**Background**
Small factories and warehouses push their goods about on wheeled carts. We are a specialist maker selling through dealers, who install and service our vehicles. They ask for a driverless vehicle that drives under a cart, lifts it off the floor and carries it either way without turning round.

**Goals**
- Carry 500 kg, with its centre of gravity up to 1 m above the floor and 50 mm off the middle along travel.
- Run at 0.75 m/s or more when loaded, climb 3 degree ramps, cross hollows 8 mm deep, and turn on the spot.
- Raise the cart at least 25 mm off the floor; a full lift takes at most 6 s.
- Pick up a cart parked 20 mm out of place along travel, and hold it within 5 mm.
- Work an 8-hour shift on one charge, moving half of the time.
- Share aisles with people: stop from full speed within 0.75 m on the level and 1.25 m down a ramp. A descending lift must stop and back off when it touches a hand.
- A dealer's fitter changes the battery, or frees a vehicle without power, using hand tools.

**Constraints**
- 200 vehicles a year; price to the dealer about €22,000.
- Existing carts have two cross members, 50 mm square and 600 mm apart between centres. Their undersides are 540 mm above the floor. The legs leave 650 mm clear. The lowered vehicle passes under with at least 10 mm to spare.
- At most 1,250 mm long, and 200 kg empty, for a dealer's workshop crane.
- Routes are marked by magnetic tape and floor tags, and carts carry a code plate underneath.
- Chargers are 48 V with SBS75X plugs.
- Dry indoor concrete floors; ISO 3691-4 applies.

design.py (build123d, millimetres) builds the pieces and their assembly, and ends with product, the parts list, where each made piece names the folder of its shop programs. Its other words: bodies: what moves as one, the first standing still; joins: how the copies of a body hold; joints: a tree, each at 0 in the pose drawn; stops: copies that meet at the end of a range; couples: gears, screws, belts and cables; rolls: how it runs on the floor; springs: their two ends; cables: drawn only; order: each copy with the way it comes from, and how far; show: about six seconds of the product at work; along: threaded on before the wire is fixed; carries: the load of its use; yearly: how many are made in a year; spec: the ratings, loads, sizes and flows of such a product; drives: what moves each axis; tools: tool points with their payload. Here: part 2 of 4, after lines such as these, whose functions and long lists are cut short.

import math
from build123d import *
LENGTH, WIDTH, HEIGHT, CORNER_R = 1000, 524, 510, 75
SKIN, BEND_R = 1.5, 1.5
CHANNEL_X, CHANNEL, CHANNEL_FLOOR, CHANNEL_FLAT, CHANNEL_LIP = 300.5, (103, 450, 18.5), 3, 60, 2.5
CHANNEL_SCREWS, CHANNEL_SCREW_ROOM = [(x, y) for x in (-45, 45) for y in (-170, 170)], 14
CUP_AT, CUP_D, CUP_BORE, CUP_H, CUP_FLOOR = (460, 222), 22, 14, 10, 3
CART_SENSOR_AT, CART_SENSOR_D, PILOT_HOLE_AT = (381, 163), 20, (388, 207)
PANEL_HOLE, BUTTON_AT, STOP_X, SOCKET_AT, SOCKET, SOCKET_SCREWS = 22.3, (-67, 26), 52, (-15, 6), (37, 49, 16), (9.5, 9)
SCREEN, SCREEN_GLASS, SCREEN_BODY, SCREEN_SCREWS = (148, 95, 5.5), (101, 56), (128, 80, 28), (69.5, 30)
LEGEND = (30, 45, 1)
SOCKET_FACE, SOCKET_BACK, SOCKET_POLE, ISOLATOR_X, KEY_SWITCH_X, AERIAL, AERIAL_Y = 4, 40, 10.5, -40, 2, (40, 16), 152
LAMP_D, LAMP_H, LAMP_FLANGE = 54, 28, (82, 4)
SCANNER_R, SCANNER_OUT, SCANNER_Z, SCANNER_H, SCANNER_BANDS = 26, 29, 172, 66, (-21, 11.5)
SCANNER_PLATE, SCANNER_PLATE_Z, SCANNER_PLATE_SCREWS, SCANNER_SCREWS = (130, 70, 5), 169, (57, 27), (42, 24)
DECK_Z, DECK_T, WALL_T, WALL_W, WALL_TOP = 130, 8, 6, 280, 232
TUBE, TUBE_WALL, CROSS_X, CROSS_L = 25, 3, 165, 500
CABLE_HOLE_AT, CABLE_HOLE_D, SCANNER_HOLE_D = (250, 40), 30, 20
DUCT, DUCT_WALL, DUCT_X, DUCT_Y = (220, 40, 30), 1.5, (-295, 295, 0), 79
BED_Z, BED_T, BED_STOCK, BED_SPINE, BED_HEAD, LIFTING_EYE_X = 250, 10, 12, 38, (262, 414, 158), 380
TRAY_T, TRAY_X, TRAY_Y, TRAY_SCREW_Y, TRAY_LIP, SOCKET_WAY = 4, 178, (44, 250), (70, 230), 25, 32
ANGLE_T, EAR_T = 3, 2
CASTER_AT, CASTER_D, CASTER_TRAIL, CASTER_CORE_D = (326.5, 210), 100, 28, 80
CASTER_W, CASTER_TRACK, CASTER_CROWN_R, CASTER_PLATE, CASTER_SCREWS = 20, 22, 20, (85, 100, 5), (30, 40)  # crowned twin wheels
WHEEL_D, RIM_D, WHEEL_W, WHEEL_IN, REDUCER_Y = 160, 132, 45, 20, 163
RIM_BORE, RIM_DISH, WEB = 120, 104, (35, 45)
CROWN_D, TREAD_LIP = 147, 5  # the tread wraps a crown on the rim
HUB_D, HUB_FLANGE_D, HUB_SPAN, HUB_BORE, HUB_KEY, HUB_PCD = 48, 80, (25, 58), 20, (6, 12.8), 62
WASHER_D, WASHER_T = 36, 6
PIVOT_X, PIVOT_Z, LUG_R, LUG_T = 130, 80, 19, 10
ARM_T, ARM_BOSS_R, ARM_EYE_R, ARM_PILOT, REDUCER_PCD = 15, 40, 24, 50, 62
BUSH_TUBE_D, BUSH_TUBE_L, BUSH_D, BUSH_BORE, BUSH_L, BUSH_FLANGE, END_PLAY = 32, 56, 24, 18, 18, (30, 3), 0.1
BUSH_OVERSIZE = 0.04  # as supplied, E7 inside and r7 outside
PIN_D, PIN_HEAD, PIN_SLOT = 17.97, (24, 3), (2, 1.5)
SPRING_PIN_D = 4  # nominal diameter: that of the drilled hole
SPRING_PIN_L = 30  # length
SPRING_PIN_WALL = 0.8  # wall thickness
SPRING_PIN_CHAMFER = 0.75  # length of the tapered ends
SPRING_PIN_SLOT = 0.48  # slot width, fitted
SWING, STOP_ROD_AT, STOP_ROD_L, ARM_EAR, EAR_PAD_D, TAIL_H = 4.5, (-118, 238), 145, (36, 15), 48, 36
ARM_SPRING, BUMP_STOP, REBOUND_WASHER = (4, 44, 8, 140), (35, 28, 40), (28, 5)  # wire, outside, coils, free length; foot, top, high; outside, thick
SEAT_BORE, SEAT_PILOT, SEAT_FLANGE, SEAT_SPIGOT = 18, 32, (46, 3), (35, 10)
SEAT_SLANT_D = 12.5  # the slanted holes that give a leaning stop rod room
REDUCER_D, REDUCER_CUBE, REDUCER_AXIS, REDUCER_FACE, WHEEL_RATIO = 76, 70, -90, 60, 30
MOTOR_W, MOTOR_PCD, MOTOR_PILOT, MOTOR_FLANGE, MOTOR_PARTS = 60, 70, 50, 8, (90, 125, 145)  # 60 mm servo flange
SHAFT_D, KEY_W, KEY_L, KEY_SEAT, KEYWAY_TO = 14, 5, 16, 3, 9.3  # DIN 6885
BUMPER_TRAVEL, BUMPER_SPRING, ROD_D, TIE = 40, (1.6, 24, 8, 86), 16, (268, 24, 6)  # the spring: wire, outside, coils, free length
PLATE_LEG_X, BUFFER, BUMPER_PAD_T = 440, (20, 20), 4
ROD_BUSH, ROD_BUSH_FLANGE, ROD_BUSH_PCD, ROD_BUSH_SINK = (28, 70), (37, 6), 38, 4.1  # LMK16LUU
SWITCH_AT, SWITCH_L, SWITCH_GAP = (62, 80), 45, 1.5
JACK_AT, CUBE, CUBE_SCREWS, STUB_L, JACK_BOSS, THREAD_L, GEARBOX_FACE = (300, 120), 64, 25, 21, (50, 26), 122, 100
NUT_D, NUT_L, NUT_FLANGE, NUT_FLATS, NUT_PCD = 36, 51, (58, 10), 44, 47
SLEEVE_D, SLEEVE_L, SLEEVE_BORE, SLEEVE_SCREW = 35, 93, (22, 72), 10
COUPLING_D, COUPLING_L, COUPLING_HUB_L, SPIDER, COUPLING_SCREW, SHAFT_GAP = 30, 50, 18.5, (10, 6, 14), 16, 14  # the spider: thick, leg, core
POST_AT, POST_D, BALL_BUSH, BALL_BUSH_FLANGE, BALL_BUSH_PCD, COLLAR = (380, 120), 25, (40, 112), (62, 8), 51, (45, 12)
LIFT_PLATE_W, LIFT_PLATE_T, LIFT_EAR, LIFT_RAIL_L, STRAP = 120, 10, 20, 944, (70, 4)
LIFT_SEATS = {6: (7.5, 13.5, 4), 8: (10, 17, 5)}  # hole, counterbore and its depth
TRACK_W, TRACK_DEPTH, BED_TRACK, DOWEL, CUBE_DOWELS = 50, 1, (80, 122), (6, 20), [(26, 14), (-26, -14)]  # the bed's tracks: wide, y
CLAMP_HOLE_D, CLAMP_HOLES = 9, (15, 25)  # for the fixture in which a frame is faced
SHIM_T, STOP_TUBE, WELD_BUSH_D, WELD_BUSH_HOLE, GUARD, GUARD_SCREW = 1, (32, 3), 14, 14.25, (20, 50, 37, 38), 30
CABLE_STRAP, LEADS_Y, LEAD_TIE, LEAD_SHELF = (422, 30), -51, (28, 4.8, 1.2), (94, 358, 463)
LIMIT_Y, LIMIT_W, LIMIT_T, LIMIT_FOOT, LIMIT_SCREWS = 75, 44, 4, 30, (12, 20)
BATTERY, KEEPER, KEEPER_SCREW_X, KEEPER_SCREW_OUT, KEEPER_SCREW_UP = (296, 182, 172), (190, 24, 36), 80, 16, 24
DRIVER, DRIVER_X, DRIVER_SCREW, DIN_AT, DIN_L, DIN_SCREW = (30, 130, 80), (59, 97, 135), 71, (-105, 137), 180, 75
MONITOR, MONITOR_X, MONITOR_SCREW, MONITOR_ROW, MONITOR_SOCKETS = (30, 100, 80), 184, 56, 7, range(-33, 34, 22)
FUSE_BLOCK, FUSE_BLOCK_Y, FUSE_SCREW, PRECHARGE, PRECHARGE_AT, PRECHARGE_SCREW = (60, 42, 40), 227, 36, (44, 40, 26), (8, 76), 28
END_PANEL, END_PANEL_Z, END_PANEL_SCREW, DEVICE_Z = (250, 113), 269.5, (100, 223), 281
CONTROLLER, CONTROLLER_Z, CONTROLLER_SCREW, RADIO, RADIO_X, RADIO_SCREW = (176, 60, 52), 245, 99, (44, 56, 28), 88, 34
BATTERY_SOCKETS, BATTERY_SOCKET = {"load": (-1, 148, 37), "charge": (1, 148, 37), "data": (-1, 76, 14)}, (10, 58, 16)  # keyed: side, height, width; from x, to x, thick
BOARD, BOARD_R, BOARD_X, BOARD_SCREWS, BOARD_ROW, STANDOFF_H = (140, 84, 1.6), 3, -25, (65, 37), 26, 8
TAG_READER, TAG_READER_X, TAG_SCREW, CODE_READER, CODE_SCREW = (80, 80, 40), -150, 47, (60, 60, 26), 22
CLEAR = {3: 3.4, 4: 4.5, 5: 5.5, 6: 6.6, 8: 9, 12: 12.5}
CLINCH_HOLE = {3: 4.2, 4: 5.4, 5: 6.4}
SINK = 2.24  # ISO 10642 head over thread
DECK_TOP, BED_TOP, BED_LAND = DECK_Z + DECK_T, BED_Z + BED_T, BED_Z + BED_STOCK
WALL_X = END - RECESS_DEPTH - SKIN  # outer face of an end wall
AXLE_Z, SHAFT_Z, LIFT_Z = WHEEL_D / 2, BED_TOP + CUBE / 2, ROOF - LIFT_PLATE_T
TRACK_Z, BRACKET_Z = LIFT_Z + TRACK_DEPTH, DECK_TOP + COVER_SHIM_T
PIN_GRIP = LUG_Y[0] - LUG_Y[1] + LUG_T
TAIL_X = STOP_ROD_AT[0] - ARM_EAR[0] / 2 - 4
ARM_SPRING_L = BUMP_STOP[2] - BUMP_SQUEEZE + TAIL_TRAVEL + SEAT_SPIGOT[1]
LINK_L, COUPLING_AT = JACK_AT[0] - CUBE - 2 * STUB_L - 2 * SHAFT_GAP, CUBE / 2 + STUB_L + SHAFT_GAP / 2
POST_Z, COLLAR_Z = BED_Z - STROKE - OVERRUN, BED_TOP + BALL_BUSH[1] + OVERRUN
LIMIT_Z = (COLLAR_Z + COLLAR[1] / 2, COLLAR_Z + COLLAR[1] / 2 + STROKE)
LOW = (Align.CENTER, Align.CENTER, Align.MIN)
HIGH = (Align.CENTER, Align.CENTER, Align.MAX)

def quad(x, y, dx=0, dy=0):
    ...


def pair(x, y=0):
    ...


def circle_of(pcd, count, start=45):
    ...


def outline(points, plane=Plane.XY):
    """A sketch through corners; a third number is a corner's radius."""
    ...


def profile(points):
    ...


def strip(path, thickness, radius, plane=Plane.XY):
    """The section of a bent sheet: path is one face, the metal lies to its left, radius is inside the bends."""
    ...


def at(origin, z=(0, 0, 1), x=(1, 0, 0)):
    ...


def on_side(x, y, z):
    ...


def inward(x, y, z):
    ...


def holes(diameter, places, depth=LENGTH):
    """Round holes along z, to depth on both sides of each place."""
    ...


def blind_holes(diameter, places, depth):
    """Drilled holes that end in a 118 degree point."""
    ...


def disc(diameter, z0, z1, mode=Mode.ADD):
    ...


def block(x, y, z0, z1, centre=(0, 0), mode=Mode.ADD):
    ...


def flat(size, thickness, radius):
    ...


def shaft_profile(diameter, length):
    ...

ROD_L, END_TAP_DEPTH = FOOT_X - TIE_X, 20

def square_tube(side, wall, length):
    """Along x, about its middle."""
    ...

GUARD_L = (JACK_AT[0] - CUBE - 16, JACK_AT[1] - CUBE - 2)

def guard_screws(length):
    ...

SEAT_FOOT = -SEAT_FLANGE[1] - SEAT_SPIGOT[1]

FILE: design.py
SPRING_SEAT = [(SEAT_BORE / 2, SEAT_FOOT, 0.5), (SEAT_SPIGOT[0] / 2, SEAT_FOOT, 2), (SEAT_SPIGOT[0] / 2, -SEAT_FLANGE[1]), (SEAT_FLANGE[0] / 2, -SEAT_FLANGE[1], 0.5), (SEAT_FLANGE[0] / 2, 0, 0.5),
               (SEAT_PILOT / 2, 0), (SEAT_PILOT / 2, DECK_T, 2), (SEAT_BORE / 2, DECK_T, 0.5)]


def make_spring_seat():
    """Centres the top of an arm's spring and takes both its stops; it is welded into the deck from above, and ground flush.
    The stop rod leans with its arm, so the bore is opened at a slant both ways."""
    lean = (DECK_Z - PIVOT_Z) * math.tan(math.radians(SWING))
    with BuildPart() as seat:
        revolve(profile(SPRING_SEAT), Axis.Z)
        holes(SEAT_SLANT_D, [Pos(way * lean, 0, 0) * Rot(0, way * SWING, 0) for way in (-1, 1)])
    return seat.part


BUSH_TUBE = [(BUSH_D / 2, 0, 0.5), (BUSH_TUBE_D / 2, 0, 0.5), (BUSH_TUBE_D / 2, BUSH_TUBE_L, 0.5), (BUSH_D / 2, BUSH_TUBE_L, 0.5)]


def make_bush_tube():
    """Holds a swing arm's two bushes; its bore is H7."""
    with BuildPart() as tube:
        revolve(profile(BUSH_TUBE), Axis.Z)
    return tube.part


# ---------------------------------------------------------------- Drive module

PIVOT_UP = PIVOT_Z - AXLE_Z


def make_swing_arm():
    """Carries the reducer between its pivot and its tail, which a spring presses down."""
    with BuildPart() as arm:
        with BuildSketch():
            Circle(ARM_BOSS_R)
            slope = math.atan2(PIVOT_UP, PIVOT_X)
            flare = math.acos((ARM_BOSS_R - ARM_EYE_R) / math.hypot(PIVOT_X, PIVOT_UP))
            ways = [(math.cos(a), math.sin(a)) for a in (slope - flare, slope + flare)]
            add(outline([(ARM_BOSS_R * u, ARM_BOSS_R * v) for u, v in ways[::-1]] + [(PIVOT_X + ARM_EYE_R * u, PIVOT_UP + ARM_EYE_R * v) for u, v in ways]))
            with Locations((PIVOT_X, PIVOT_UP)):
                Circle(ARM_EYE_R)
            add(outline([(TAIL_X, TAIL_H - ARM_BOSS_R, 6), (TAIL_X, -ARM_BOSS_R, 2), (0, -ARM_BOSS_R), (0, ARM_BOSS_R / 2)]))
        extrude(amount=ARM_T)
        holes(ARM_PILOT, [(0, 0)])
        holes(BUSH_TUBE_D + 0.2, [(PIVOT_X, PIVOT_UP)])
        holes(CLEAR[6], circle_of(REDUCER_PCD, 4))
    return arm.part


def make_arm_ear():
    """Seats the spring and the bump stop, and carries the stop rod. Run down, the rod's nut lifts the wheel off the floor."""
    with BuildPart() as ear:
        with BuildSketch():
            Circle(EAR_PAD_D / 2)
            Rectangle(ARM_EAR[0], STOP_ROD_AT[1] - REDUCER_Y - ARM_T, align=(Align.CENTER, Align.MAX))
        extrude(amount=ARM_EAR[1])
        holes(10, [(0, 0)])
    return ear.part


def make_arm_spring():  # 358 N as fitted, 259 to 457 N over the swing
    with BuildPart() as spring:
        disc(ARM_SPRING[1], 0, ARM_SPRING_L)
        holes(ARM_SPRING[1] - 2 * ARM_SPRING[0], [(0, 0)])
    return spring.part


PIN_L = PIN_GRIP + 2
PIVOT_PIN = [(0, -PIN_HEAD[1]), (PIN_HEAD[0] / 2, -PIN_HEAD[1], 1), (PIN_HEAD[0] / 2, 0), (PIN_D / 2, 0), (PIN_D / 2, PIN_L, 1), (0, PIN_L)]


def make_pivot_pin():
    """A spring pin holds it in the outer lug, so the fork's width doesn't count; the slot in its head lies along the cross hole."""
    with BuildPart() as pin:
        revolve(profile(PIVOT_PIN), Axis.Z)
        block(2 * PIN_HEAD[0], PIN_SLOT[0], -PIN_HEAD[1], PIN_SLOT[1] - PIN_HEAD[1], mode=Mode.SUBTRACT)
        holes(SPRING_PIN_D, [inward(0, 0, LUG_T / 2)])
    return pin.part


HUB_SEAT_D = HUB_D - 0.04
WHEEL_HUB = [(HUB_BORE / 2, HUB_SPAN[0], 0.5), (HUB_FLANGE_D / 2, HUB_SPAN[0], 0.5), (HUB_FLANGE_D / 2, WEB[0], 0.5), (HUB_SEAT_D / 2, WEB[0]), (HUB_SEAT_D / 2, HUB_SPAN[1], 1), (HUB_BORE / 2, HUB_SPAN[1], 0.5)]


def make_wheel_hub():
    with BuildPart() as hub:
        revolve(profile(WHEEL_HUB), Axis.Z)
        block(HUB_KEY[1], HUB_KEY[0], *HUB_SPAN, (HUB_KEY[1] / 2, 0), Mode.SUBTRACT)
        holes(6, circle_of(HUB_PCD, 6, 30))
    return hub.part


WHEEL_OUT = WHEEL_IN + WHEEL_W
CROWN = [(RIM_D / 2, WHEEL_IN + TREAD_LIP), (CROWN_D / 2, WHEEL_IN + TREAD_LIP, 1), (CROWN_D / 2, WHEEL_OUT - TREAD_LIP, 1), (RIM_D / 2, WHEEL_OUT - TREAD_LIP)]
WHEEL_RIM = [(HUB_D / 2, WEB[0], 1), (RIM_DISH / 2, WEB[0]), (RIM_DISH / 2, WEB[0] - 5, 1), (RIM_BORE / 2, WEB[0] - 5), (RIM_BORE / 2, WHEEL_IN, 1), (RIM_D / 2, WHEEL_IN), *CROWN,
             (RIM_D / 2, WHEEL_OUT), (RIM_BORE / 2, WHEEL_OUT, 1), (RIM_BORE / 2, WEB[1] + 8), (RIM_DISH / 2, WEB[1] + 8, 2), (RIM_DISH / 2, WEB[1]), (HUB_D / 2, WEB[1], 0.5)]


def make_wheel_rim():
    with BuildPart() as rim:
        revolve(profile(WHEEL_RIM), Axis.Z)
        holes(CLEAR[6], circle_of(HUB_PCD, 6, 30))
    return rim.part


TREAD_DRAFT = 0.3  # the crown lets it leave its mould


def make_wheel_tread():
    edge, middle = WHEEL_D / 2 - TREAD_DRAFT, WHEEL_IN + WHEEL_W / 2
    with BuildPart() as tread:
        revolve(outline([(RIM_D / 2, WHEEL_IN), (edge, WHEEL_IN, 2), (WHEEL_D / 2, middle), (edge, WHEEL_OUT, 2), (RIM_D / 2, WHEEL_OUT)], Plane.XZ), Axis.Z)
        revolve(profile(CROWN), Axis.Z, mode=Mode.SUBTRACT)
    return tread.part


END_WASHER = [(CLEAR[8] / 2, 0), (WASHER_D / 2, 0, 0.3), (WASHER_D / 2, WASHER_T, 1), (4 * SINK, WASHER_T), (CLEAR[8] / 2, WASHER_T - 4 * SINK + CLEAR[8] / 2)]


def make_end_washer():
    """Holds a wheel's hub, and is the upper stop of a guide post."""
    with BuildPart() as washer:
        revolve(profile(END_WASHER), Axis.Z)
    return washer.part


# ---------------------------------------------------------------- Lift

LINK_D, KEY_AT = SHAFT_D - 0.04, STUB_L / 2


def make_link_shaft():
    with BuildPart() as shaft:
        revolve(profile(shaft_profile(LINK_D, LINK_L)), Axis.Z)
        with BuildSketch(Plane((SHAFT_D / 2 - KEY_SEAT, 0, 0), (0, 0, 1), (1, 0, 0))):
            with Locations((KEY_AT, 0), (LINK_L - KEY_AT, 0)):
                SlotOverall(KEY_L, KEY_W)
        extrude(amount=SHAFT_D, mode=Mode.SUBTRACT)
    return shaft.part


NUT_SLEEVE = [(SLEEVE_BORE[0] / 2, 0, 1), (NUT_FLANGE[0] / 2, 0, 0.5), (NUT_FLANGE[0] / 2, NUT_FLANGE[1], 0.5), (SLEEVE_D / 2, NUT_FLANGE[1]), (SLEEVE_D / 2, SLEEVE_L, 1), (0, SLEEVE_L),
              (0, SLEEVE_BORE[1] + 0.3 * SLEEVE_BORE[0]), (SLEEVE_BORE[0] / 2, SLEEVE_BORE[1])]
SLEEVE_TAP_DEPTH = 15


def make_nut_sleeve():
    """Stands on a ball nut and carries the lift plate; the screw runs up inside it."""
    with BuildPart() as sleeve:
        revolve(profile(NUT_SLEEVE), Axis.Z)
        holes(CLEAR[6], circle_of(NUT_PCD, 4), NUT_FLANGE[1])
        blind_holes(6, [(*p, SLEEVE_L) for p in pair(SLEEVE_SCREW)], SLEEVE_TAP_DEPTH)
    return sleeve.part


def make_level_shim():
    """Picked from 0.4 to 1.5 thick, since a nut bolts on only every quarter turn."""
    with BuildPart() as shim:
        disc(NUT_FLANGE[0], 0, SHIM_T)
        holes(SLEEVE_BORE[0], [(0, 0)])
        holes(CLEAR[6], circle_of(NUT_PCD, 4))
    return shim.part


STOP_TUBE_L = TRACK_Z - COLLAR_Z - COLLAR[1]


def make_stop_tube():
    """Backs a collar against the lift plate, so that the lower stop doesn't hang on a set screw."""
    with BuildPart() as tube:
        disc(STOP_TUBE[0], -STOP_TUBE_L / 2, STOP_TUBE_L / 2)
        holes(STOP_TUBE[0] - 2 * STOP_TUBE[1], [(0, 0)])
    return tube.part


GUARD_PATH = [(-GUARD[3], 8), (-GUARD[0], GUARD[1]), (GUARD[0], GUARD[1]), (GUARD[0], SKIN), (GUARD[2], SKIN)][::-1]


def guard(length):
    """Covers shaft and couplings between two gear cases."""
    with BuildPart() as cover:
        extrude(strip(GUARD_PATH, SKIN, BEND_R, Plane.YZ), length / 2, both=True)
        holes(CLEAR[4], guard_screws(length), 5)
    return cover.part


def make_shaft_guard():
    return guard(GUARD_L[0])


def make_coupling_guard():
    return guard(GUARD_L[1])


POST_L = TRACK_Z - POST_Z


def make_guide_post():  # linear shaft, h6 as sold
    with BuildPart() as post:
        revolve(profile(shaft_profile(POST_D, POST_L)), Axis.Z)
        blind_holes(8, [at((0, 0, 0), (0, 0, -1)), Pos(0, 0, POST_L)], END_TAP_DEPTH)
    return post.part


STOP_COLLAR = [(POST_D / 2, 0, 0.5), (COLLAR[0] / 2, 0, 0.5), (COLLAR[0] / 2, COLLAR[1], 0.5), (POST_D / 2, COLLAR[1], 0.5)]


def make_stop_collar():
    with BuildPart() as collar:
        revolve(profile(STOP_COLLAR), Axis.Z)
        holes(6, [at((COLLAR[0] / 2, 0, COLLAR[1] / 2), (1, 0, 0), (0, 0, 1))], COLLAR[0] / 2)
    return collar.part


LIFT_PLATE_SCREWS = {6: [(JACK_AT[0] + u, side * JACK_AT[1]) for side in (-1, 1) for u, _ in pair(SLEEVE_SCREW)], 8: [(POST_AT[0], side * POST_AT[1]) for side in (-1, 1)]}
LIFT_PLATE_SENSORS = [(CART_SENSOR_AT[0], side * CART_SENSOR_AT[1]) for side in (-1, 1)]
LIFT_PLATE_CLAMPS = quad(*CLAMP_HOLES, CHANNEL_X)


def make_lift_plate():
    """Backs the whole width of a channel. Posts and sleeves stand in two tracks, faced after welding in one plane with the other plate's,
    and find their own places in its wide holes before their screws are tightened."""
    x0, x1, y = CHANNEL_X - LIFT_PLATE_W / 2, CHANNEL_X + LIFT_PLATE_W / 2, CUP_AT[1] + TUBE / 2
    ear, near, far = POST_AT[0] + LIFT_EAR, POST_AT[1] - LIFT_EAR, CART_SENSOR_AT[1] + LIFT_EAR
    half = [(x1, near, 6), (ear, near, 15), (ear, far, 15), (x1, far, 6), (x1, y, 3), (x0, y, 3)]
    with BuildPart() as plate:
        extrude(outline(half + [(p[0], -p[1], p[2]) for p in reversed(half)]), LIFT_PLATE_T, dir=(0, 0, 1))
        with BuildSketch():
            with Locations(*[(POST_AT[0] / 2, side * POST_AT[1]) for side in (-1, 1)]):
                SlotCenterToCenter(POST_AT[0], TRACK_W)
        extrude(amount=TRACK_DEPTH, mode=Mode.SUBTRACT)
        for size, (hole, across, depth) in LIFT_SEATS.items():
            with Locations(*[(*p, LIFT_PLATE_T) for p in LIFT_PLATE_SCREWS[size]]):
                CounterBoreHole(hole / 2, across / 2, depth)
        holes(CHANNEL_SCREW_ROOM, [(CHANNEL_X + x, y) for x, y in CHANNEL_SCREWS])  # room for their heads
        holes(CLEAR[12], LIFT_PLATE_SENSORS)
        holes(CLAMP_HOLE_D, LIFT_PLATE_CLAMPS)
    return plate.part


LIFT_RAIL_HOLES = [(*p, TUBE / 2) for p in pair(CUP_AT[0])]


def make_lift_rail():
    with BuildPart() as rail:
        square_tube(TUBE, TUBE_WALL, LIFT_RAIL_L)
        holes(WELD_BUSH_HOLE, LIFT_RAIL_HOLES)
    return rail.part


STRAP_L, TIE_HOLE_D, TIE_EDGE = 2 * CUP_AT[1] + TUBE - 8, 6, 9


def make_reader_strap():
    with BuildPart() as strap:
        flat((STRAP[0], STRAP_L), STRAP[1], 3)
        holes(CLEAR[4], pair(CODE_SCREW))
        holes(TIE_HOLE_D, [(0, LEADS_Y + y) for y, _ in pair(LEAD_TIE[0] / 2)])
    return strap.part


def make_cable_strap():
    """Holds the leads where their loops leave the lift frame."""
    with BuildPart() as strap:
        flat((CABLE_STRAP[1], STRAP_L), STRAP[1], 3)
        holes(TIE_HOLE_D, [(0, LEADS_Y + y) for y, _ in pair(LEAD_TIE[0] / 2)])
    return strap.part


LIMIT_PATH = [(-LIMIT_FOOT, 0), (0, 0), (0, LIMIT_Z[1] - BED_LAND + 14)]


def make_limit_bracket():
    with BuildPart() as bracket:
        extrude(strip(LIMIT_PATH, LIMIT_T, LIMIT_T, Plane.YZ), LIMIT_W / 2, both=True)
        holes(CLEAR[5], pair(LIMIT_SCREWS[0], -LIMIT_SCREWS[1]), 5)
        holes(CLEAR[12], [on_side(0, 0, z - BED_LAND) for z in LIMIT_Z], 5)
    return bracket.part


# ---------------------------------------------------------------- Trays and panels

TRAY_MID = sum(TRAY_Y) / 2
TRAY_HOLES = [(x, y) for x in (-CROSS_X, CROSS_X) for y in TRAY_SCREW_Y]
DIN_TAPS = [(DIN_AT[0], DIN_AT[1] + y) for y in (-DIN_SCREW, DIN_SCREW)]
UNIT_TAPS = ([(x, TRAY_MID + y) for x in DRIVER_X for y in (-DRIVER_SCREW, DRIVER_SCREW)] + [(MONITOR_X, TRAY_MID + y) for y in (-MONITOR_SCREW, MONITOR_SCREW)]
             + pair(FUSE_SCREW, FUSE_BLOCK_Y) + [(PRECHARGE_AT[0] + x, y) for x, y in pair(PRECHARGE_SCREW, PRECHARGE_AT[1])])
BATTERY_FRONT = -TRAY_Y[0] - BATTERY[1]
KEEPER_TAPS = pair(KEEPER_SCREW_X, BATTERY_FRONT - KEEPER_SCREW_OUT)
BATTERY_TRAY_PATH = [(-TRAY_Y[1], 0), (TRAY_T - TRAY_Y[0], 0), (TRAY_T - TRAY_Y[0], TRAY_LIP)]
KEEPER_PATH = [(-KEEPER[1], 0), (0, 0), (0, KEEPER[2])]


def socket_way(side):
    """Lets a socket spanner down from the hatch to a stop rod's nut."""
    with BuildSketch() as way:
        with Locations((STOP_ROD_AT[0], side * (STOP_ROD_AT[1] + SOCKET_WAY / 2))):
            SlotOverall(2 * SOCKET_WAY, SOCKET_WAY, rotation=90)
    extrude(way.sketch, TRAY_T, mode=Mode.SUBTRACT)


def make_power_tray():
    near, far, end = *TRAY_Y, MONITOR_X + MONITOR[0] / 2 + 3
    with BuildPart() as tray:
        extrude(outline([(-TRAY_X, near, 5), (end, near, 5), (end, far, 5), (-TRAY_X, far, 5)]), TRAY_T, dir=(0, 0, 1))
        holes(CLEAR[6], TRAY_HOLES)
        holes(4, DIN_TAPS + UNIT_TAPS)
        holes(TIE_HOLE_D, [(x, y) for x in DRIVER_X for y in (TRAY_Y[0] + TIE_EDGE, TRAY_Y[1] - TIE_EDGE)])
        socket_way(1)
    return tray.part


def make_battery_tray():
    with BuildPart() as tray:
        extrude(strip(BATTERY_TRAY_PATH, TRAY_T, TRAY_T, Plane.YZ), TRAY_X, both=True)
        holes(CLEAR[6], [(x, -y) for x, y in TRAY_HOLES])
        holes(4, KEEPER_TAPS)
        socket_way(-1)
        with BuildSketch():  # lightens it, and lets air to the pack
            with Locations(*pair(TRAY_X * 0.4, -TRAY_MID + 10)):
                RectangleRounded(110, 120, 15)
        extrude(amount=TRAY_T, mode=Mode.SUBTRACT)
    return tray.part


def make_battery_keeper():
    with BuildPart() as keeper:
        extrude(strip(KEEPER_PATH, ANGLE_T, ANGLE_T, Plane.YZ), KEEPER[0] / 2, both=True)
        holes(CLEAR[4], pair(KEEPER_SCREW_X, -KEEPER_SCREW_OUT), 5)
        holes(CLEAR[5], [on_side(x, 0, z) for x, z in pair(KEEPER_SCREW_X, KEEPER_SCREW_UP)], 5)
    return keeper.part


BOARD_HOLES = quad(*BOARD_SCREWS) + [(0, -BOARD_SCREWS[1]), (0, BOARD_SCREWS[1])]
BOARD_PLUGS = {**{name: (20 * k - 50, BOARD_ROW) for k, name in enumerate(("cart 1", "cart 2", "cart 3", "cart 4", "limit 1", "limit 2"))},
               **{name: (x, -BOARD_ROW) for x, name in zip((-56, -36, -14, 12, 26, 40, 54), ("supply", "bus", "start", "lamp 1", "lamp 4", "lamp 2", "lamp 3"))}}
END_PANEL_TAPS = {4: pair(CONTROLLER_SCREW, CONTROLLER_Z) + [(RADIO_X, DEVICE_Z + z) for z in (-RADIO_SCREW, RADIO_SCREW)], 3: [(BOARD_X + x, DEVICE_Z + y) for x, y in BOARD_HOLES]}


SHELF_OUT, SHELF_MID = LEAD_SHELF[2] - WALL_X, (LEAD_SHELF[0] + END_PANEL[0] / 2) / 2
END_PANEL_PATH = [(END_PANEL_Z - END_PANEL[1] / 2, 0), (LEAD_SHELF[1], 0), (LEAD_SHELF[1], SHELF_OUT + LEAD_TIE[0] / 2 + 7)]


def make_end_panel():
    """Carries the controller at one end, and the board and the radio at the other; its shelf holds the foot of the lift's loops."""
    x, low, high = END_PANEL[0] / 2, END_PANEL_Z - END_PANEL[1] / 2, END_PANEL_Z + END_PANEL[1] / 2
    with BuildPart() as panel:
        extrude(strip(END_PANEL_PATH, TRAY_T, TRAY_T, Plane.YZ), x, both=True)
        extrude(outline([(-x, low, 6), (x, low, 6), (x, HEIGHT), (LEAD_SHELF[0], HEIGHT), (LEAD_SHELF[0], high, 4), (-x, high, 6)]), WIDTH, both=True, mode=Mode.INTERSECT)
        holes(TIE_HOLE_D, [at((SHELF_MID, LEAD_SHELF[1], SHELF_OUT + z), (0, 1, 0)) for z, _ in pair(LEAD_TIE[0] / 2)], 2 * TRAY_T)
        holes(TIE_HOLE_D, [p for z in (-30, 0, 30) for p in pair(x - TIE_EDGE, DEVICE_Z + z)])
        holes(CLEAR[5], pair(*END_PANEL_SCREW))
        for size, places in END_PANEL_TAPS.items():
            holes(size, places)
    return panel.part


def make_io_board():
    with BuildPart() as board:
        flat(BOARD[:2], BOARD[2], BOARD_R)
        holes(3.2, BOARD_HOLES)
    return board.part


# ---------------------------------------------------------------- Bought: standard parts

HEADS = {"ISO4762": {3: (5.5, 3, 2.5), 4: (7, 4, 3), 5: (8.5, 5, 4), 6: (10, 6, 5), 8: (13, 8, 6)}, "ISO7380": {3: (5.7, 1.65, 2), 4: (7.6, 2.2, 2.5), 5: (9.5, 2.75, 3), 6: (10.5, 3.3, 4), 8: (14, 4.4, 5)},
         "ISO10642": {3: (3 * SINK, 0, 2), 6: (6 * SINK, 0, 4), 8: (8 * SINK, 0, 5)}, "ISO4026": {4: (4, 0, 2), 6: (6, 0, 3)}}  # across, high, key


def make_screw(kind, size, length):
    across, high, key = HEADS[kind][size]
    head = {"ISO4762": [(size / 2, 0), (across / 2, 0), (across / 2, high, 0.1 * size), (0, high)],
            "ISO7380": [(size / 2, 0), (across / 2, 0), (across / 2, 0.15 * high), (0.4 * across, 0.62 * high), (0.24 * across, high), (0, high)],
            "ISO10642": [(size / 2, (size - across) / 2), (across / 2, 0), (0, 0)], "ISO4026": [(size / 2, 0), (0, 0)]}[kind]
    with BuildPart() as screw:
        revolve(profile([(0, -length), (size / 2, -length, 0.1 * size)] + head), Axis.Z)
        with BuildSketch(Plane.XY.offset(high)):
            RegularPolygon(key / 2, 6, major_radius=False)
        extrude(amount=-0.55 * (high or 0.7 * size), mode=Mode.SUBTRACT)
    return screw.part


def make_nut(size, flats, high, flange=None):
    with BuildPart() as nut:
        with BuildSketch():
            RegularPolygon(flats / 2, 6, major_radius=False)
        extrude(amount=high)
        if flange:
            disc(flange[0], 0, flange[1])
        holes(size, [(0, 0)])
    return nut.part


def make_ring(bore, outside, high):
    with BuildPart() as ring:
        disc(outside, 0, high)
        holes(bore, [(0, 0)])
    return ring.part


def make_clinch_nut(size):
    with BuildPart() as nut:
        disc({3: 6.3, 4: 7.9, 5: 8.7}[size], 0, {3: 1.5, 4: 2, 5: 2}[size])
        disc(CLINCH_HOLE[size], -0.9, 0)
        holes(size, [(0, 0)])
    return nut.part


def make_bush():
    """Pressed into its tube over an m5 mandrel, on which the bore closes to H7."""
    inner, outer = (BUSH_BORE + BUSH_OVERSIZE) / 2, (BUSH_D + BUSH_OVERSIZE) / 2
    with BuildPart() as bush:
        revolve(profile([(inner, BUSH_FLANGE[1] - BUSH_L, 0.4), (outer, BUSH_FLANGE[1] - BUSH_L, 0.4), (outer, 0), (BUSH_FLANGE[0] / 2, 0), (BUSH_FLANGE[0] / 2, BUSH_FLANGE[1]), (inner, BUSH_FLANGE[1], 0.4)]), Axis.Z)
    return bush.part


def make_spring_pin_pin():
    with BuildPart() as pin:
        with Locations((0, 0, -SPRING_PIN_L / 2)):
            Cylinder(SPRING_PIN_D / 2, SPRING_PIN_L)
            chamfer(pin.edges().filter_by(GeomType.CIRCLE), SPRING_PIN_CHAMFER, 0.5 * SPRING_PIN_WALL)
            Cylinder(SPRING_PIN_D / 2 - SPRING_PIN_WALL, SPRING_PIN_L, mode=Mode.SUBTRACT)
        with Locations((0, -SPRING_PIN_D / 2, -SPRING_PIN_L / 2)):
            Box(SPRING_PIN_SLOT, SPRING_PIN_D, SPRING_PIN_L, mode=Mode.SUBTRACT)
    return pin.part


def make_dowel():
    with BuildPart() as dowel:
        revolve(profile([(0, 0), (DOWEL[0] / 2, 0, 0.6), (DOWEL[0] / 2, DOWEL[1], 0.6), (0, DOWEL[1])]), Axis.Z)
    return dowel.part


ROD_GRIP = 9.6  # the free bore of a soft piece on a stop rod


def make_bump_stop():
    """Hard enough to carry the loaded vehicle over a hump with the reducer clear of the deck; its foot centres the spring."""
    foot, top, high = BUMP_STOP
    with BuildPart() as stop:
        revolve(profile([(ROD_GRIP / 2, 0), (foot / 2, 0), (foot / 2, 2 * ARM_SPRING[0]), (top / 2, 3 * ARM_SPRING[0]), (top / 2, high), (ROD_GRIP / 2, high)]), Axis.Z)
    return stop.part


def make_key():
    with BuildPart() as key:
        with BuildSketch():
            SlotOverall(KEY_L, KEY_W)
        extrude(amount=KEY_W)
    return key.part


def make_grommet():
    inner, outer = CABLE_HOLE_D / 2 - 3, CABLE_HOLE_D / 2 + 3
    with BuildPart() as grommet:
        revolve(profile([(inner, -2, 1), (outer, -2, 1), (outer, 0), (CABLE_HOLE_D / 2, 0), (CABLE_HOLE_D / 2, DECK_T), (outer, DECK_T), (outer, DECK_T + 2, 1), (inner, DECK_T + 2, 1)]), Axis.Z)
    return grommet.part


def make_cable_bush():  # lines the scanner lead's way through wall, recess and plate
    shank, barb = SCANNER_HOLE_D / 2 - 0.15, -1.7 - WALL_T
    with BuildPart() as bush:
        revolve(profile([(8.6, 0, 0.5), (12, 0, 0.5), (12, -1.5), (shank, -1.5), (shank, barb), (shank + 0.65, barb), (shank - 0.3, -12.5), (8.6, -12.5, 0.3)]), Axis.Z)
        block(2, 30, -12.5, -1.5, mode=Mode.SUBTRACT)
        block(30, 2, -12.5, -1.5, mode=Mode.SUBTRACT)
    return bush.part

def make_cable_tie():
    """Drawn tight round a 4 mm plate and the leads that lie on its face, z = 0."""
    across, wide, thick = LEAD_TIE
    with BuildPart() as tie:
        with BuildSketch(Plane.XZ):
            with Locations((0, (5 - STRAP[1]) / 2)):
                RectangleRounded(across + thick, 5 + STRAP[1] + 2 * thick, 2)
                RectangleRounded(across - thick, 5 + STRAP[1], 0.8, mode=Mode.SUBTRACT)
        extrude(amount=wide / 2, both=True)
        block(6, wide + 2, 5 + thick, 9 + thick)
    return tie.part


def make_standoff():
    with BuildPart() as standoff:
        with BuildSketch():
            RegularPolygon(2.75, 6, major_radius=False)
        extrude(amount=STANDOFF_H)
        disc(3, -6, 0)
        holes(3, [(0, 0, STANDOFF_H)], 6)
    return standoff.part


def make_stop_rod():
    with BuildPart() as rod:
        disc(10, -STOP_ROD_L, 0)
    return rod.part


BUFFER_PLATE, BUFFER_BOSS = 2, (10, 7)


def make_buffer_plate():
    with BuildPart() as plate:
        disc(BUFFER[0], 0, BUFFER_PLATE)
        disc(BUFFER_BOSS[0], 0, BUFFER_BOSS[1])
        holes(6, [(0, 0)], BUFFER_BOSS[1] - 1)
    return plate.part


def make_buffer_rubber():
    with BuildPart() as rubber:
        disc(BUFFER[0], BUFFER_PLATE, BUFFER[1])
        disc(BUFFER_BOSS[0], 0, BUFFER_BOSS[1], Mode.SUBTRACT)
    return rubber.part


def make_cable_duct():
    """Along x; the lips of its fingers keep the leads in."""
    long, wide, high = DUCT
    with BuildPart() as duct:
        block(long, wide, 0, high)
        block(long, wide - 2 * DUCT_WALL, DUCT_WALL, high - DUCT_WALL, mode=Mode.SUBTRACT)
        block(long, wide - 8, DUCT_WALL, high, mode=Mode.SUBTRACT)
        with GridLocations(20, 0, long // 20 - 1, 1):
            block(8, wide, 8, high, mode=Mode.SUBTRACT)
    return duct.part


def spider_section():
    with BuildSketch() as section:
        Rectangle(COUPLING_D, SPIDER[1])
        Rectangle(SPIDER[1], COUPLING_D)
        Circle(SPIDER[2] / 2)
        Circle(COUPLING_D / 2, mode=Mode.INTERSECT)
    return section.sketch


def make_coupling_spider():
    with BuildPart() as spider:
        extrude(spider_section(), SPIDER[0] / 2, both=True)
    return spider.part


SET_SCREW = at((COUPLING_D / 2, 0, COUPLING_SCREW), (1, 0, 0), (0, 0, 1))  # over the key


def make_coupling_hub():
    """Half of a jaw coupling, whose middle is at z = 0."""
    root, r = COUPLING_L / 2 - COUPLING_HUB_L, COUPLING_D / 2
    with BuildPart() as hub:
        revolve(profile([(SHAFT_D / 2, root), (r, root), (r, COUPLING_L / 2, 0.5), (SHAFT_D / 2, COUPLING_L / 2, 0.5)]), Axis.Z)
        block(KEYWAY_TO, KEY_W, 0, COUPLING_L, (KEYWAY_TO / 2, 0), Mode.SUBTRACT)
        holes(4, [SET_SCREW], r - SHAFT_D / 2)
        with BuildSketch(Plane.XY.offset(root)):
            with Locations(*[(v, v) for v in (-r - SPIDER[1] / 2, r + SPIDER[1] / 2)]):
                Rectangle(COUPLING_D, COUPLING_D)
            Circle(r, mode=Mode.INTERSECT)
            Circle(SPIDER[2] / 2 + 1, mode=Mode.SUBTRACT)
        extrude(amount=-root - SPIDER[0] / 2)
    return hub.part


def make_ball_bush():
    with BuildPart() as bush:
        disc(BALL_BUSH[0], 0, BALL_BUSH[1])
        disc(BALL_BUSH_FLANGE[0], 0, BALL_BUSH_FLANGE[1])
        holes(POST_D + 0.04, [(0, 0)])
        holes(CLEAR[5], circle_of(BALL_BUSH_PCD, 4))
    return bush.part


def make_rod_bush():
    """Balls, since a hit on a bumper's corner would cock a plain bush; z = 0 is the flange's back."""
    with BuildPart() as bush:
        flat((ROD_BUSH_FLANGE[0], ROD_BUSH_FLANGE[0]), ROD_BUSH_FLANGE[1], 4)
        disc(ROD_BUSH[0], ROD_BUSH_FLANGE[1] - ROD_BUSH[1], 0)
        holes(ROD_D + 0.04, [(0, 0)])
        holes(CLEAR[4], circle_of(ROD_BUSH_PCD, 4))
        holes(7.5, [(*p, ROD_BUSH_FLANGE[1]) for p in circle_of(ROD_BUSH_PCD, 4)], ROD_BUSH_SINK)
    return bush.part


# ---------------------------------------------------------------- Bought: caster; z = 0 is the top of its plate

CASTER_AXLE = at((-CASTER_TRAIL, 0, CASTER_D / 2 - DECK_Z), (0, 1, 0))
RACE_D, RACE_H, FORK_T, FORK_GAP = 68, 16, 4, 2 * CASTER_TRACK
CASTER_RIB = [(CASTER_CORE_D / 2, 4), (CASTER_CORE_D / 2 + 3, 4)]  # keys the tread


def make_caster_plate():
    with BuildPart() as plate:
        with Locations((0, 0, -CASTER_PLATE[2] / 2)):
            Box(*CASTER_PLATE)
        fillet(plate.edges().filter_by(Axis.Z), 10)
        holes(CLEAR[8], quad(*CASTER_SCREWS))
        disc(RACE_D, -CASTER_PLATE[2] - RACE_H / 2, -CASTER_PLATE[2])
        disc(16, -CASTER_PLATE[2] - RACE_H - FORK_T - 0.1, -CASTER_PLATE[2])  # king pin
        disc(24, -CASTER_PLATE[2] - RACE_H - FORK_T - 2.5, -CASTER_PLATE[2] - RACE_H - FORK_T - 0.1)
    return plate.part


def make_caster_fork():
    top, axle = -CASTER_PLATE[2] - RACE_H, CASTER_D / 2 - DECK_Z
    with BuildPart() as fork:
        extrude(outline([(-RACE_D / 2, top), (-CASTER_TRAIL - 14, axle - 14, 12), (-CASTER_TRAIL + 12, axle - 14, 12), (RACE_D / 2 - 6, top - 14), (RACE_D / 2 - 6, top)], Plane.XZ), FORK_GAP / 2 + FORK_T, both=True)
        block(2 * CASTER_D, FORK_GAP, -DECK_Z, top - FORK_T, mode=Mode.SUBTRACT)
        disc(RACE_D, top, top + RACE_H / 2 - 0.02)
        holes(16.1, [(0, 0, top)], RACE_H)
        with Locations(CASTER_AXLE):
            Cylinder(6, FORK_GAP + 2 * FORK_T)
            with Locations(*[(0, 0, side * (FORK_GAP / 2 + FORK_T + 2.5)) for side in (-1, 1)]):
                Cylinder(9, 5)
    return fork.part


def make_caster_core():
    half = [(6.05, CASTER_TRACK / 2 - 0.2), (16, CASTER_TRACK / 2 - 0.2), (16, 5), (CASTER_CORE_D / 2 - 4, 5), (CASTER_CORE_D / 2 - 3, CASTER_W / 2), (CASTER_CORE_D / 2, CASTER_W / 2), *CASTER_RIB]
    with BuildPart() as core:
        revolve(profile(half + [(r, -z) for r, z in reversed(half)]), Axis.Z)
    return core.part


def make_caster_tread():
    """Hard and crowned, so that the drive wheels' grip swivels the casters under the full load."""
    with BuildPart() as tread:
        with BuildSketch(Plane.XZ):
            add(outline([(CASTER_CORE_D / 2, -CASTER_W / 2), (CASTER_D, -CASTER_W / 2), (CASTER_D, CASTER_W / 2), (CASTER_CORE_D / 2, CASTER_W / 2)]
                        + CASTER_RIB + [(r, -z) for r, z in reversed(CASTER_RIB)]))
            with Locations((CASTER_D / 2 - CASTER_CROWN_R, 0)):
                Circle(CASTER_CROWN_R, mode=Mode.INTERSECT)
        revolve(axis=Axis.Z)
    return tread.part


# ---------------------------------------------------------------- Bought: servo motor; its shaft points along +z

MOTOR_SHAFT_L, PLUG_H = 30, 14
STATOR_Z = (-MOTOR_PARTS[0] + 14, -18)
POWER_PLUG, BRAKE_PLUG, ENCODER_PLUG = (12, -MOTOR_PARTS[0] + 14), (0, -MOTOR_PARTS[1] + 18), (-12, -MOTOR_PARTS[2] + 10)  # y and z


def keyed_stub(place):
    """The key of a 14 mm shaft end, along the place's z."""
    with BuildSketch(Plane(place * at((SHAFT_D / 2 - KEY_SEAT, 0, KEY_AT), (1, 0, 0), (0, 0, 1)))) as key:
        SlotOverall(KEY_L, KEY_W)
    extrude(key.sketch, KEY_W)


def motor_section(z0, z1):
    corner, relief = MOTOR_W / 2, MOTOR_W / 2 - 10.5
    eighth = [(corner, relief), (relief, relief, 4), (relief, corner)]
    points = [(sx * p[0], sy * p[1], *p[2:]) for sx, sy, way in ((1, 1, 1), (-1, 1, -1), (-1, -1, 1), (1, -1, -1)) for p in eighth[::way]]
    extrude(outline(points, Plane.XY.offset(z0)), z1 - z0, dir=(0, 0, 1))


def make_motor_case():
    with BuildPart() as case:
        motor_section(-MOTOR_PARTS[0], -MOTOR_FLANGE)
        extrude(outline([(*p, 4) for p in quad(MOTOR_W / 2, MOTOR_W / 2)]), MOTOR_FLANGE, dir=(0, 0, -1))
        disc(MOTOR_PILOT - 0.02, 0, 3)
        block(PLUG_H, 20, POWER_PLUG[1] - 12, POWER_PLUG[1] + 12, (MOTOR_W / 2 + PLUG_H / 2, POWER_PLUG[0] - 3))
        holes(CLEAR[5], circle_of(MOTOR_PCD, 4))
        holes(SHAFT_D + 0.1, [(0, 0)])
        disc(50, *STATOR_Z, Mode.SUBTRACT)
    return case.part


def make_motor_stator():
    with BuildPart() as stator:
        disc(50, *STATOR_Z)
        holes(29, [(0, 0)])
    return stator.part


def make_motor_rotor():
    with BuildPart() as rotor:
        disc(SHAFT_D, -MOTOR_PARTS[2] + 8, MOTOR_SHAFT_L)
        disc(28, STATOR_Z[0] + 0.2, STATOR_Z[1] - 0.2)
        disc(42, -MOTOR_PARTS[0] - 12, -MOTOR_PARTS[0] - 8)  # brake disc
        disc(34, -MOTOR_PARTS[1] - 7, -MOTOR_PARTS[1] - 6)  # code disc
        keyed_stub(Pos(0, 0, MOTOR_SHAFT_L - STUB_L))
    return rotor.part


def make_motor_brake():
    with BuildPart() as brake:
        motor_section(-MOTOR_PARTS[1], -MOTOR_PARTS[0])
        block(PLUG_H, 8, BRAKE_PLUG[1] - 8, BRAKE_PLUG[1] + 8, (MOTOR_W / 2 + PLUG_H / 2, BRAKE_PLUG[0]))
        holes(SHAFT_D + 1, [(0, 0)])
        disc(44, -MOTOR_PARTS[0] - 12.2, -MOTOR_PARTS[0] - 7.8, Mode.SUBTRACT)
    return brake.part


def make_motor_encoder():
    with BuildPart() as encoder:
        motor_section(-MOTOR_PARTS[2], -MOTOR_PARTS[1])
        block(PLUG_H, 14, ENCODER_PLUG[1] - 9, ENCODER_PLUG[1] + 9, (MOTOR_W / 2 + PLUG_H / 2, ENCODER_PLUG[0]))
        disc(40, -MOTOR_PARTS[2] + 4, -MOTOR_PARTS[1], Mode.SUBTRACT)
    return encoder.part


# ---------------------------------------------------------------- Bought: gear units; teeth are drawn as their cones

MITRE = [(0, 12), (11.5, 12), (18.5, 19), (0, 19)]
GEAR_ROOM = 40
ALONG_X, ALONG_Y = at((0, 0, 0), (1, 0, 0), (0, 0, 1)), at((0, 0, 0), (0, 1, 0), (0, 0, 1))
REDUCER_BEARING, REDUCER_BEARINGS_Z, REDUCER_SEAL, REDUCER_SHOULDER_D = (25, 47, 15), (-21, -52), (25, 40, 7), 25  # 32005 X taper roller bearings, back to back
SEAL_FREE = (23.6, 40.3)  # lip and rim before fitting
JACK_BEARING = (15, 35, 15.9)  # 3202, double row


HUB_SCREW = at((14, 0, STUB_L - KEY_AT - MOTOR_SHAFT_L), (1, 0, 0), (0, 0, 1))  # over the key, from the motor's face


def motor_seat(place):
    """The pilot, hub room, key hole and four M5 of a servo adapter; the place's z points to the motor."""
    holes(6, [place * HUB_SCREW * Pos(0, 0, 12)], 12)
    holes(MOTOR_PILOT, [place], 3.5)
    holes(30, [place], 38)
    holes(5, [place * Pos(*p) for p in circle_of(MOTOR_PCD, 4)], 12)


def gear_input(face):
    """A keyed hub for the servo's shaft with its first gear, along z from the gear's apex."""
    with BuildPart() as hub:
        revolve(profile(MITRE[:3] + [(6, 19), (6, face - 36), (14, face - 36), (14, face - 5), (SHAFT_D / 2, face - 5, 0.5), (SHAFT_D / 2, face - 32), (0, face - 32)]), Axis.Z)
        block(KEYWAY_TO, KEY_W, face - 32, face, (KEYWAY_TO / 2, 0), Mode.SUBTRACT)
        holes(4, [Pos(0, 0, face) * HUB_SCREW], 6)
    return hub.part


def make_reducer_case():
    gear = Pos(0, 0, REDUCER_AXIS)
    with BuildPart() as case:
        with Locations(gear):
            Box(REDUCER_CUBE, REDUCER_CUBE, REDUCER_CUBE)
        fillet(case.edges().filter_by(Axis.X), 6)
        block(REDUCER_FACE, MOTOR_W, REDUCER_AXIS - MOTOR_W / 2, REDUCER_AXIS + MOTOR_W / 2, (REDUCER_FACE / 2, 0))
        disc(REDUCER_D, REDUCER_AXIS + REDUCER_CUBE / 2, 0)
        disc(ARM_PILOT - 0.02, 0, 4)
        with Locations(gear):
            Box(GEAR_ROOM, GEAR_ROOM, GEAR_ROOM, mode=Mode.SUBTRACT)
        disc(REDUCER_SHOULDER_D + 6, REDUCER_AXIS, 4, Mode.SUBTRACT)
        disc(REDUCER_SEAL[1], 4 - REDUCER_SEAL[2], 4, Mode.SUBTRACT)
        for z in REDUCER_BEARINGS_Z:
            disc(REDUCER_BEARING[1], z, z + REDUCER_BEARING[2], Mode.SUBTRACT)
        holes(13, [gear * ALONG_X * Pos(0, 0, REDUCER_FACE / 2)], REDUCER_FACE / 2)
        motor_seat(gear * ALONG_X * Pos(0, 0, REDUCER_FACE) * Rot(0, 0, 180))
        holes(6, circle_of(REDUCER_PCD, 4), 14)
    return case.part


def make_reducer_input():
    return gear_input(REDUCER_FACE)


def make_reducer_output():
    end, seat, shoulder = HUB_SPAN[1] - 1, HUB_BORE / 2 - 0.005, REDUCER_SHOULDER_D / 2 - 0.01
    with BuildPart() as shaft:
        revolve(profile([(r, REDUCER_AXIS + z) for r, z in MITRE[:3]] + [(shoulder, REDUCER_AXIS + 19), (shoulder, HUB_SPAN[0]), (seat, HUB_SPAN[0]), (seat, end, 1), (0, end)]), Axis.Z)
        with BuildSketch(Plane((HUB_BORE / 2 - 3.5, 0, (HUB_SPAN[0] + end) / 2), (0, 0, 1), (1, 0, 0))):
            SlotOverall(28, HUB_KEY[0])
        extrude(amount=HUB_KEY[0])
        holes(8, [(0, 0, end)], 19)
    return shaft.part


def gear_cube():
    """Two dowels are driven down through it, into its reamed foot and the bed."""
    Box(CUBE, CUBE, CUBE)
    holes(CLEAR[6], quad(CUBE_SCREWS, CUBE_SCREWS))
    holes(DOWEL[0], CUBE_DOWELS)
    holes(CLEAR[6], [(*p, CUBE / 2) for p in CUBE_DOWELS], CUBE + BED_T - DOWEL[1])


def make_gearbox_case():
    """The motor lies along +y, and the shaft runs through along x."""
    with BuildPart() as case:
        gear_cube()
        with Locations(ALONG_Y * Pos(0, 0, CUBE / 2)):
            Cylinder(MOTOR_W / 2, GEARBOX_FACE - CUBE / 2, align=LOW)
        with Locations(ALONG_Y * Pos(0, 0, GEARBOX_FACE)):
            Box(MOTOR_W, MOTOR_W, 16, align=HIGH)
        Box(GEAR_ROOM, GEAR_ROOM, GEAR_ROOM, mode=Mode.SUBTRACT)
        holes(SHAFT_D + 0.1, [ALONG_X])
        holes(13, [ALONG_Y * Pos(0, 0, GEARBOX_FACE / 2)], GEARBOX_FACE / 2)
        motor_seat(ALONG_Y * Pos(0, 0, GEARBOX_FACE))
    return case.part


def make_gearbox_input():
    return gear_input(GEARBOX_FACE)


def make_through_shaft():
    with BuildPart() as shaft:
        revolve(profile([(0, -CUBE / 2 - STUB_L), (LINK_D / 2, -CUBE / 2 - STUB_L, 0.8), (LINK_D / 2, 12), *MITRE[1:3], (LINK_D / 2, 19), (LINK_D / 2, CUBE / 2 + STUB_L, 0.8), (0, CUBE / 2 + STUB_L)]), Axis.Z)
        for z in (CUBE / 2, -CUBE / 2 - STUB_L):
            keyed_stub(Pos(0, 0, z))
    return shaft.part


def stub_shaft(gear):
    with BuildPart() as shaft:
        revolve(profile(gear + [(LINK_D / 2, 19), (LINK_D / 2, CUBE / 2 + STUB_L, 0.8), (0, CUBE / 2 + STUB_L)]), Axis.Z)
        keyed_stub(Pos(0, 0, CUBE / 2))
    return shaft.part


def make_branch_input():
    return stub_shaft(MITRE[:3])


def make_branch_case():
    with BuildPart() as case:
        gear_cube()
        Box(GEAR_ROOM, GEAR_ROOM, GEAR_ROOM, mode=Mode.SUBTRACT)
        holes(SHAFT_D + 0.1, [ALONG_Y])
        holes(SHAFT_D + 0.1, [ALONG_X * Pos(0, 0, CUBE / 2)], CUBE / 2)
    return case.part


JACK_TOP = CUBE / 2 + JACK_BOSS[1]


def make_jack_case():
    with BuildPart() as case:
        gear_cube()
        disc(JACK_BOSS[0], CUBE / 2, JACK_TOP)
        Box(GEAR_ROOM, GEAR_ROOM, GEAR_ROOM, mode=Mode.SUBTRACT)
        disc(JACK_BEARING[0] + 6, 0, JACK_TOP, Mode.SUBTRACT)
        disc(JACK_BEARING[1], CUBE / 2, CUBE / 2 + JACK_BEARING[2], Mode.SUBTRACT)
        holes(SHAFT_D + 0.1, [ALONG_Y * Pos(0, 0, CUBE / 2)], CUBE / 2)
    return case.part


def make_jack_input():
    return stub_shaft([(0, 12), (5.5, 12), (9, 19)])


def make_jack_screw(hand):
    """Its bevel wheel lies over (1) or under (-1) the pinion, so that facing jacks rise together."""
    wheel = [(11.5, 6), (18.5, 9.5), (18.5, 14), (10, 14)] if hand > 0 else [(18.5, -14), (18.5, -9.5), (11.5, -6), (10, -6)]
    journal, shoulder = JACK_BEARING[0] / 2 - 0.01, CUBE / 2 + JACK_BEARING[2]
    with BuildPart() as screw:
        revolve(profile([(0, wheel[0][1]), *wheel, (10, CUBE / 2 - 0.02), (journal, CUBE / 2 - 0.02), (journal, shoulder + 0.02), (10, shoulder + 0.02), (10, JACK_TOP + THREAD_L, 1), (0, JACK_TOP + THREAD_L)]), Axis.Z)
    return screw.part


def make_jack_nut():
    """Flange up; z = 0 is the face that carries the sleeve. The flats, to DIN 69051, let a punch down to the case's dowels."""
    with BuildPart() as nut:
        disc(NUT_FLANGE[0], -NUT_FLANGE[1], 0)
        block(NUT_FLATS, NUT_FLANGE[0], -NUT_FLANGE[1], 0, mode=Mode.INTERSECT)
        disc(NUT_D, -NUT_L, 0)
        holes(20.1, [(0, 0)])
        holes(6, circle_of(NUT_PCD, 4))
    return nut.part


# ---------------------------------------------------------------- Bought: fittings; z = 0 is the face that they stand on

def make_scanner():
    foot = SCANNER_SCREWS[0] + 6
    with BuildPart() as scanner:
        flat((2 * foot, 2 * SCANNER_SCREWS[1] + 12), EAR_T, 3)
        block(2 * SCANNER_R, SCANNER_H, 0, SCANNER_OUT)
        with Locations(at((0, 0, SCANNER_OUT), (0, 1, 0))):
            Cylinder(SCANNER_R, SCANNER_H)
        with Locations(*[(0, y, SCANNER_OUT) for y in SCANNER_BANDS]):
            Box(2 * SCANNER_R + 2, SCANNER_WINDOW_H, SCANNER_R + 1, align=LOW, mode=Mode.SUBTRACT)
        with Locations(at((0, 0, SCANNER_OUT), (0, 1, 0))):
            Cylinder(SCANNER_R - 2, SCANNER_H)
        holes(CLEAR[4], quad(*SCANNER_SCREWS))
    return scanner.part


SCANNER_WINDOW_H = 21


def make_scanner_window():
    with BuildPart() as window:
        revolve(outline(quad(1, SCANNER_WINDOW_H / 2, -SCANNER_R + 1)), Axis.Y, 180)
    return window.part


def make_lamp_base():
    reach, high = LAMP_FLANGE
    with BuildPart() as base:
        extrude(outline([(reach / 2 + 3, 0, 7), (0, LAMP_D * 0.68, LAMP_D / 2 - 1), (-reach / 2 - 3, 0, 7), (0, -LAMP_D * 0.68, LAMP_D / 2 - 1)]), high, dir=(0, 0, 1))
        disc(22, -16, 0)
    return base.part


def make_lamp_lens():
    top = LAMP_FLANGE[1] + LAMP_H
    with BuildPart() as lens:
        revolve(outline([(0, LAMP_FLANGE[1]), (LAMP_D / 2, LAMP_FLANGE[1]), (LAMP_D / 2, top, 4), (22, top), (17, top - 5), (11, top - 8), (10, top - 14), (0, top - 14)], Plane.XZ), Axis.Z)
    return lens.part


BUTTON_RISE, CONTACT_DEPTH = 24, 36


def switch_barrel():
    disc(22, -14, 0)  # M22 x 1.5
    disc(19, -CONTACT_DEPTH, -14)  # contact cartridge


def make_button_body():
    with BuildPart() as body:
        revolve(profile([(0, 0), (15, 0), (15, 7), (12, 7), (12, 16), (15, 16), (15, BUTTON_RISE, 1), (12.5, BUTTON_RISE), (12.5, BUTTON_RISE - 5), (0, BUTTON_RISE - 5)]), Axis.Z)
        switch_barrel()
    return body.part


def make_button_cap():
    with BuildPart() as cap:
        revolve(profile([(0, BUTTON_RISE - 5), (12.4, BUTTON_RISE - 5), (12.4, BUTTON_RISE, 0.8), (0, BUTTON_RISE)]), Axis.Z)
    return cap.part


def make_legend_plate():
    with BuildPart() as plate:
        block(*LEGEND[:2], 0, LEGEND[2], (0, (LEGEND[1] - LEGEND[0]) / 2))
        holes(PANEL_HOLE, [(0, 0)])
    return plate.part


def make_key_switch():
    with BuildPart() as switch:
        disc(30, 0, 9)
        block(3, 20, 9, BUTTON_RISE)  # key
        switch_barrel()
    return switch.part


def make_stop_body():
    with BuildPart() as body:
        revolve(profile([(0, 0), (31, 0), (31, 1.5), (15, 3), (15, 11, 1), (12, 11), (12, BUTTON_RISE - 6), (0, BUTTON_RISE - 6)]), Axis.Z)
        switch_barrel()
    return body.part


def make_stop_head():
    with BuildPart() as head:
        revolve(outline([(0, BUTTON_RISE - 6), (20.5, BUTTON_RISE - 6), (20.5, BUTTON_RISE + 1, 3), (0, BUTTON_RISE + 3)], Plane.XZ), Axis.Z)
    return head.part


def make_isolator():  # its neck comes through the panel from behind
    with BuildPart() as switch:
        disc(46, -CONTACT_DEPTH, -SKIN)
        disc(22, -SKIN, 12)  # M22 x 1.5
        block(20, 7, 12, BUTTON_RISE)  # key
    return switch.part


def socket_mouths(z0, z1, mode, squeeze=0):
    for x, wide in ((-SOCKET_POLE, 11), (0, 6), (SOCKET_POLE, 11)):  # the pilot contacts lie between the poles
        block(wide + squeeze, SOCKET[2] - 5 + squeeze, z0, z1, (x, -SOCKET[1] / 4), mode)


def make_charge_socket():  # its SBS75X mouth faces outward under the cap, and its leads leave at the back
    wide, long, high = SOCKET
    with BuildPart() as socket:
        block(wide, long / 2, 0, SOCKET_FACE, (0, -long / 4))
        block(wide, high, -SOCKET_BACK, 0, (0, -long / 4))
        block(wide - 2, long / 2, 0, high - 5, (0, long / 4))
        block(wide - 2, 4, 0, high - 1, (0, long / 2 - 5))
        with Locations(*[at((x, long / 4, high - 7), (0, 1, 0)) for x in (-wide / 2 + 3.5, 0, wide / 2 - 3.5)]):
            Cylinder(3.2, long / 2)
        socket_mouths(SOCKET_FACE - 24, SOCKET_FACE, Mode.SUBTRACT)
        holes(CLEAR[3], pair(*SOCKET_SCREWS))
    return socket.part


def make_socket_cap():
    wide, long, high = SOCKET
    with BuildPart() as cap:
        block(wide, long / 2 - 1, SOCKET_FACE, high, (0, -long / 4 - 0.5))
        socket_mouths(-SOCKET_FACE, SOCKET_FACE, Mode.ADD, 0.3)
    return cap.part


def make_screen():
    with BuildPart() as screen:
        flat(SCREEN[:2], SCREEN[2], 3)
        chamfer(screen.edges().group_by(Axis.Z)[-1], 2)
        block(*SCREEN_BODY[:2], -SCREEN_BODY[2], 0)
        block(*SCREEN_GLASS, SCREEN[2] - 1.5, SCREEN[2], mode=Mode.SUBTRACT)
        holes(3, quad(*SCREEN_SCREWS), 4.5)
    return screen.part


def make_screen_glass():
    with BuildPart() as glass:
        block(*SCREEN_GLASS, SCREEN[2] - 1.5, SCREEN[2] - 0.5)
    return glass.part


def make_cart_sensor():  # stands on a lift plate, and looks through the hood
    flange = SKIN + 2
    with BuildPart() as sensor:
        revolve(outline([(0, -26), (6, -26), (6, 0), (CART_SENSOR_D / 2, 0), (CART_SENSOR_D / 2, flange), (7.5, flange), (7.5, flange + 7.5, 6.5), (0, flange + 7.5)], Plane.XZ), Axis.Z)
    return sensor.part


AERIAL_STUD = 14


def make_aerial():
    with BuildPart() as aerial:
        revolve(outline([(0, -AERIAL_STUD), (6, -AERIAL_STUD), (6, 0), (AERIAL[0] / 2, 0), (AERIAL[0] / 2, AERIAL[1], 6), (0, AERIAL[1])], Plane.XZ), Axis.Z)
    return aerial.part


def make_proximity_switch():  # z = 0 is its sensing face
    with BuildPart() as switch:
        disc(12, -SWITCH_L, 0)
    return switch.part


def make_battery():  # its origin is the middle of its lower front edge
    wide, deep, high = BATTERY
    with BuildPart() as pack:
        block(wide, deep, 0, high, (0, deep / 2))
        fillet(pack.edges().filter_by(Axis.X), 5)
        block(120, 22, high * 0.62, high * 0.62 + 12, (0, -11))  # handle
        block(96, 14, 0, high, (0, -7), Mode.SUBTRACT)
        near, far, thick = BATTERY_SOCKET
        for side, z, across in BATTERY_SOCKETS.values():  # behind the hatch, with their mouths to the sides
            block(far - near, thick, z - across / 2, z + across / 2, (side * (near + far) / 2, -thick / 2))
        holes(5, [on_side(x, 0, z) for x, z in pair(KEEPER_SCREW_X, KEEPER_SCREW_UP)], 10)
    return pack.part
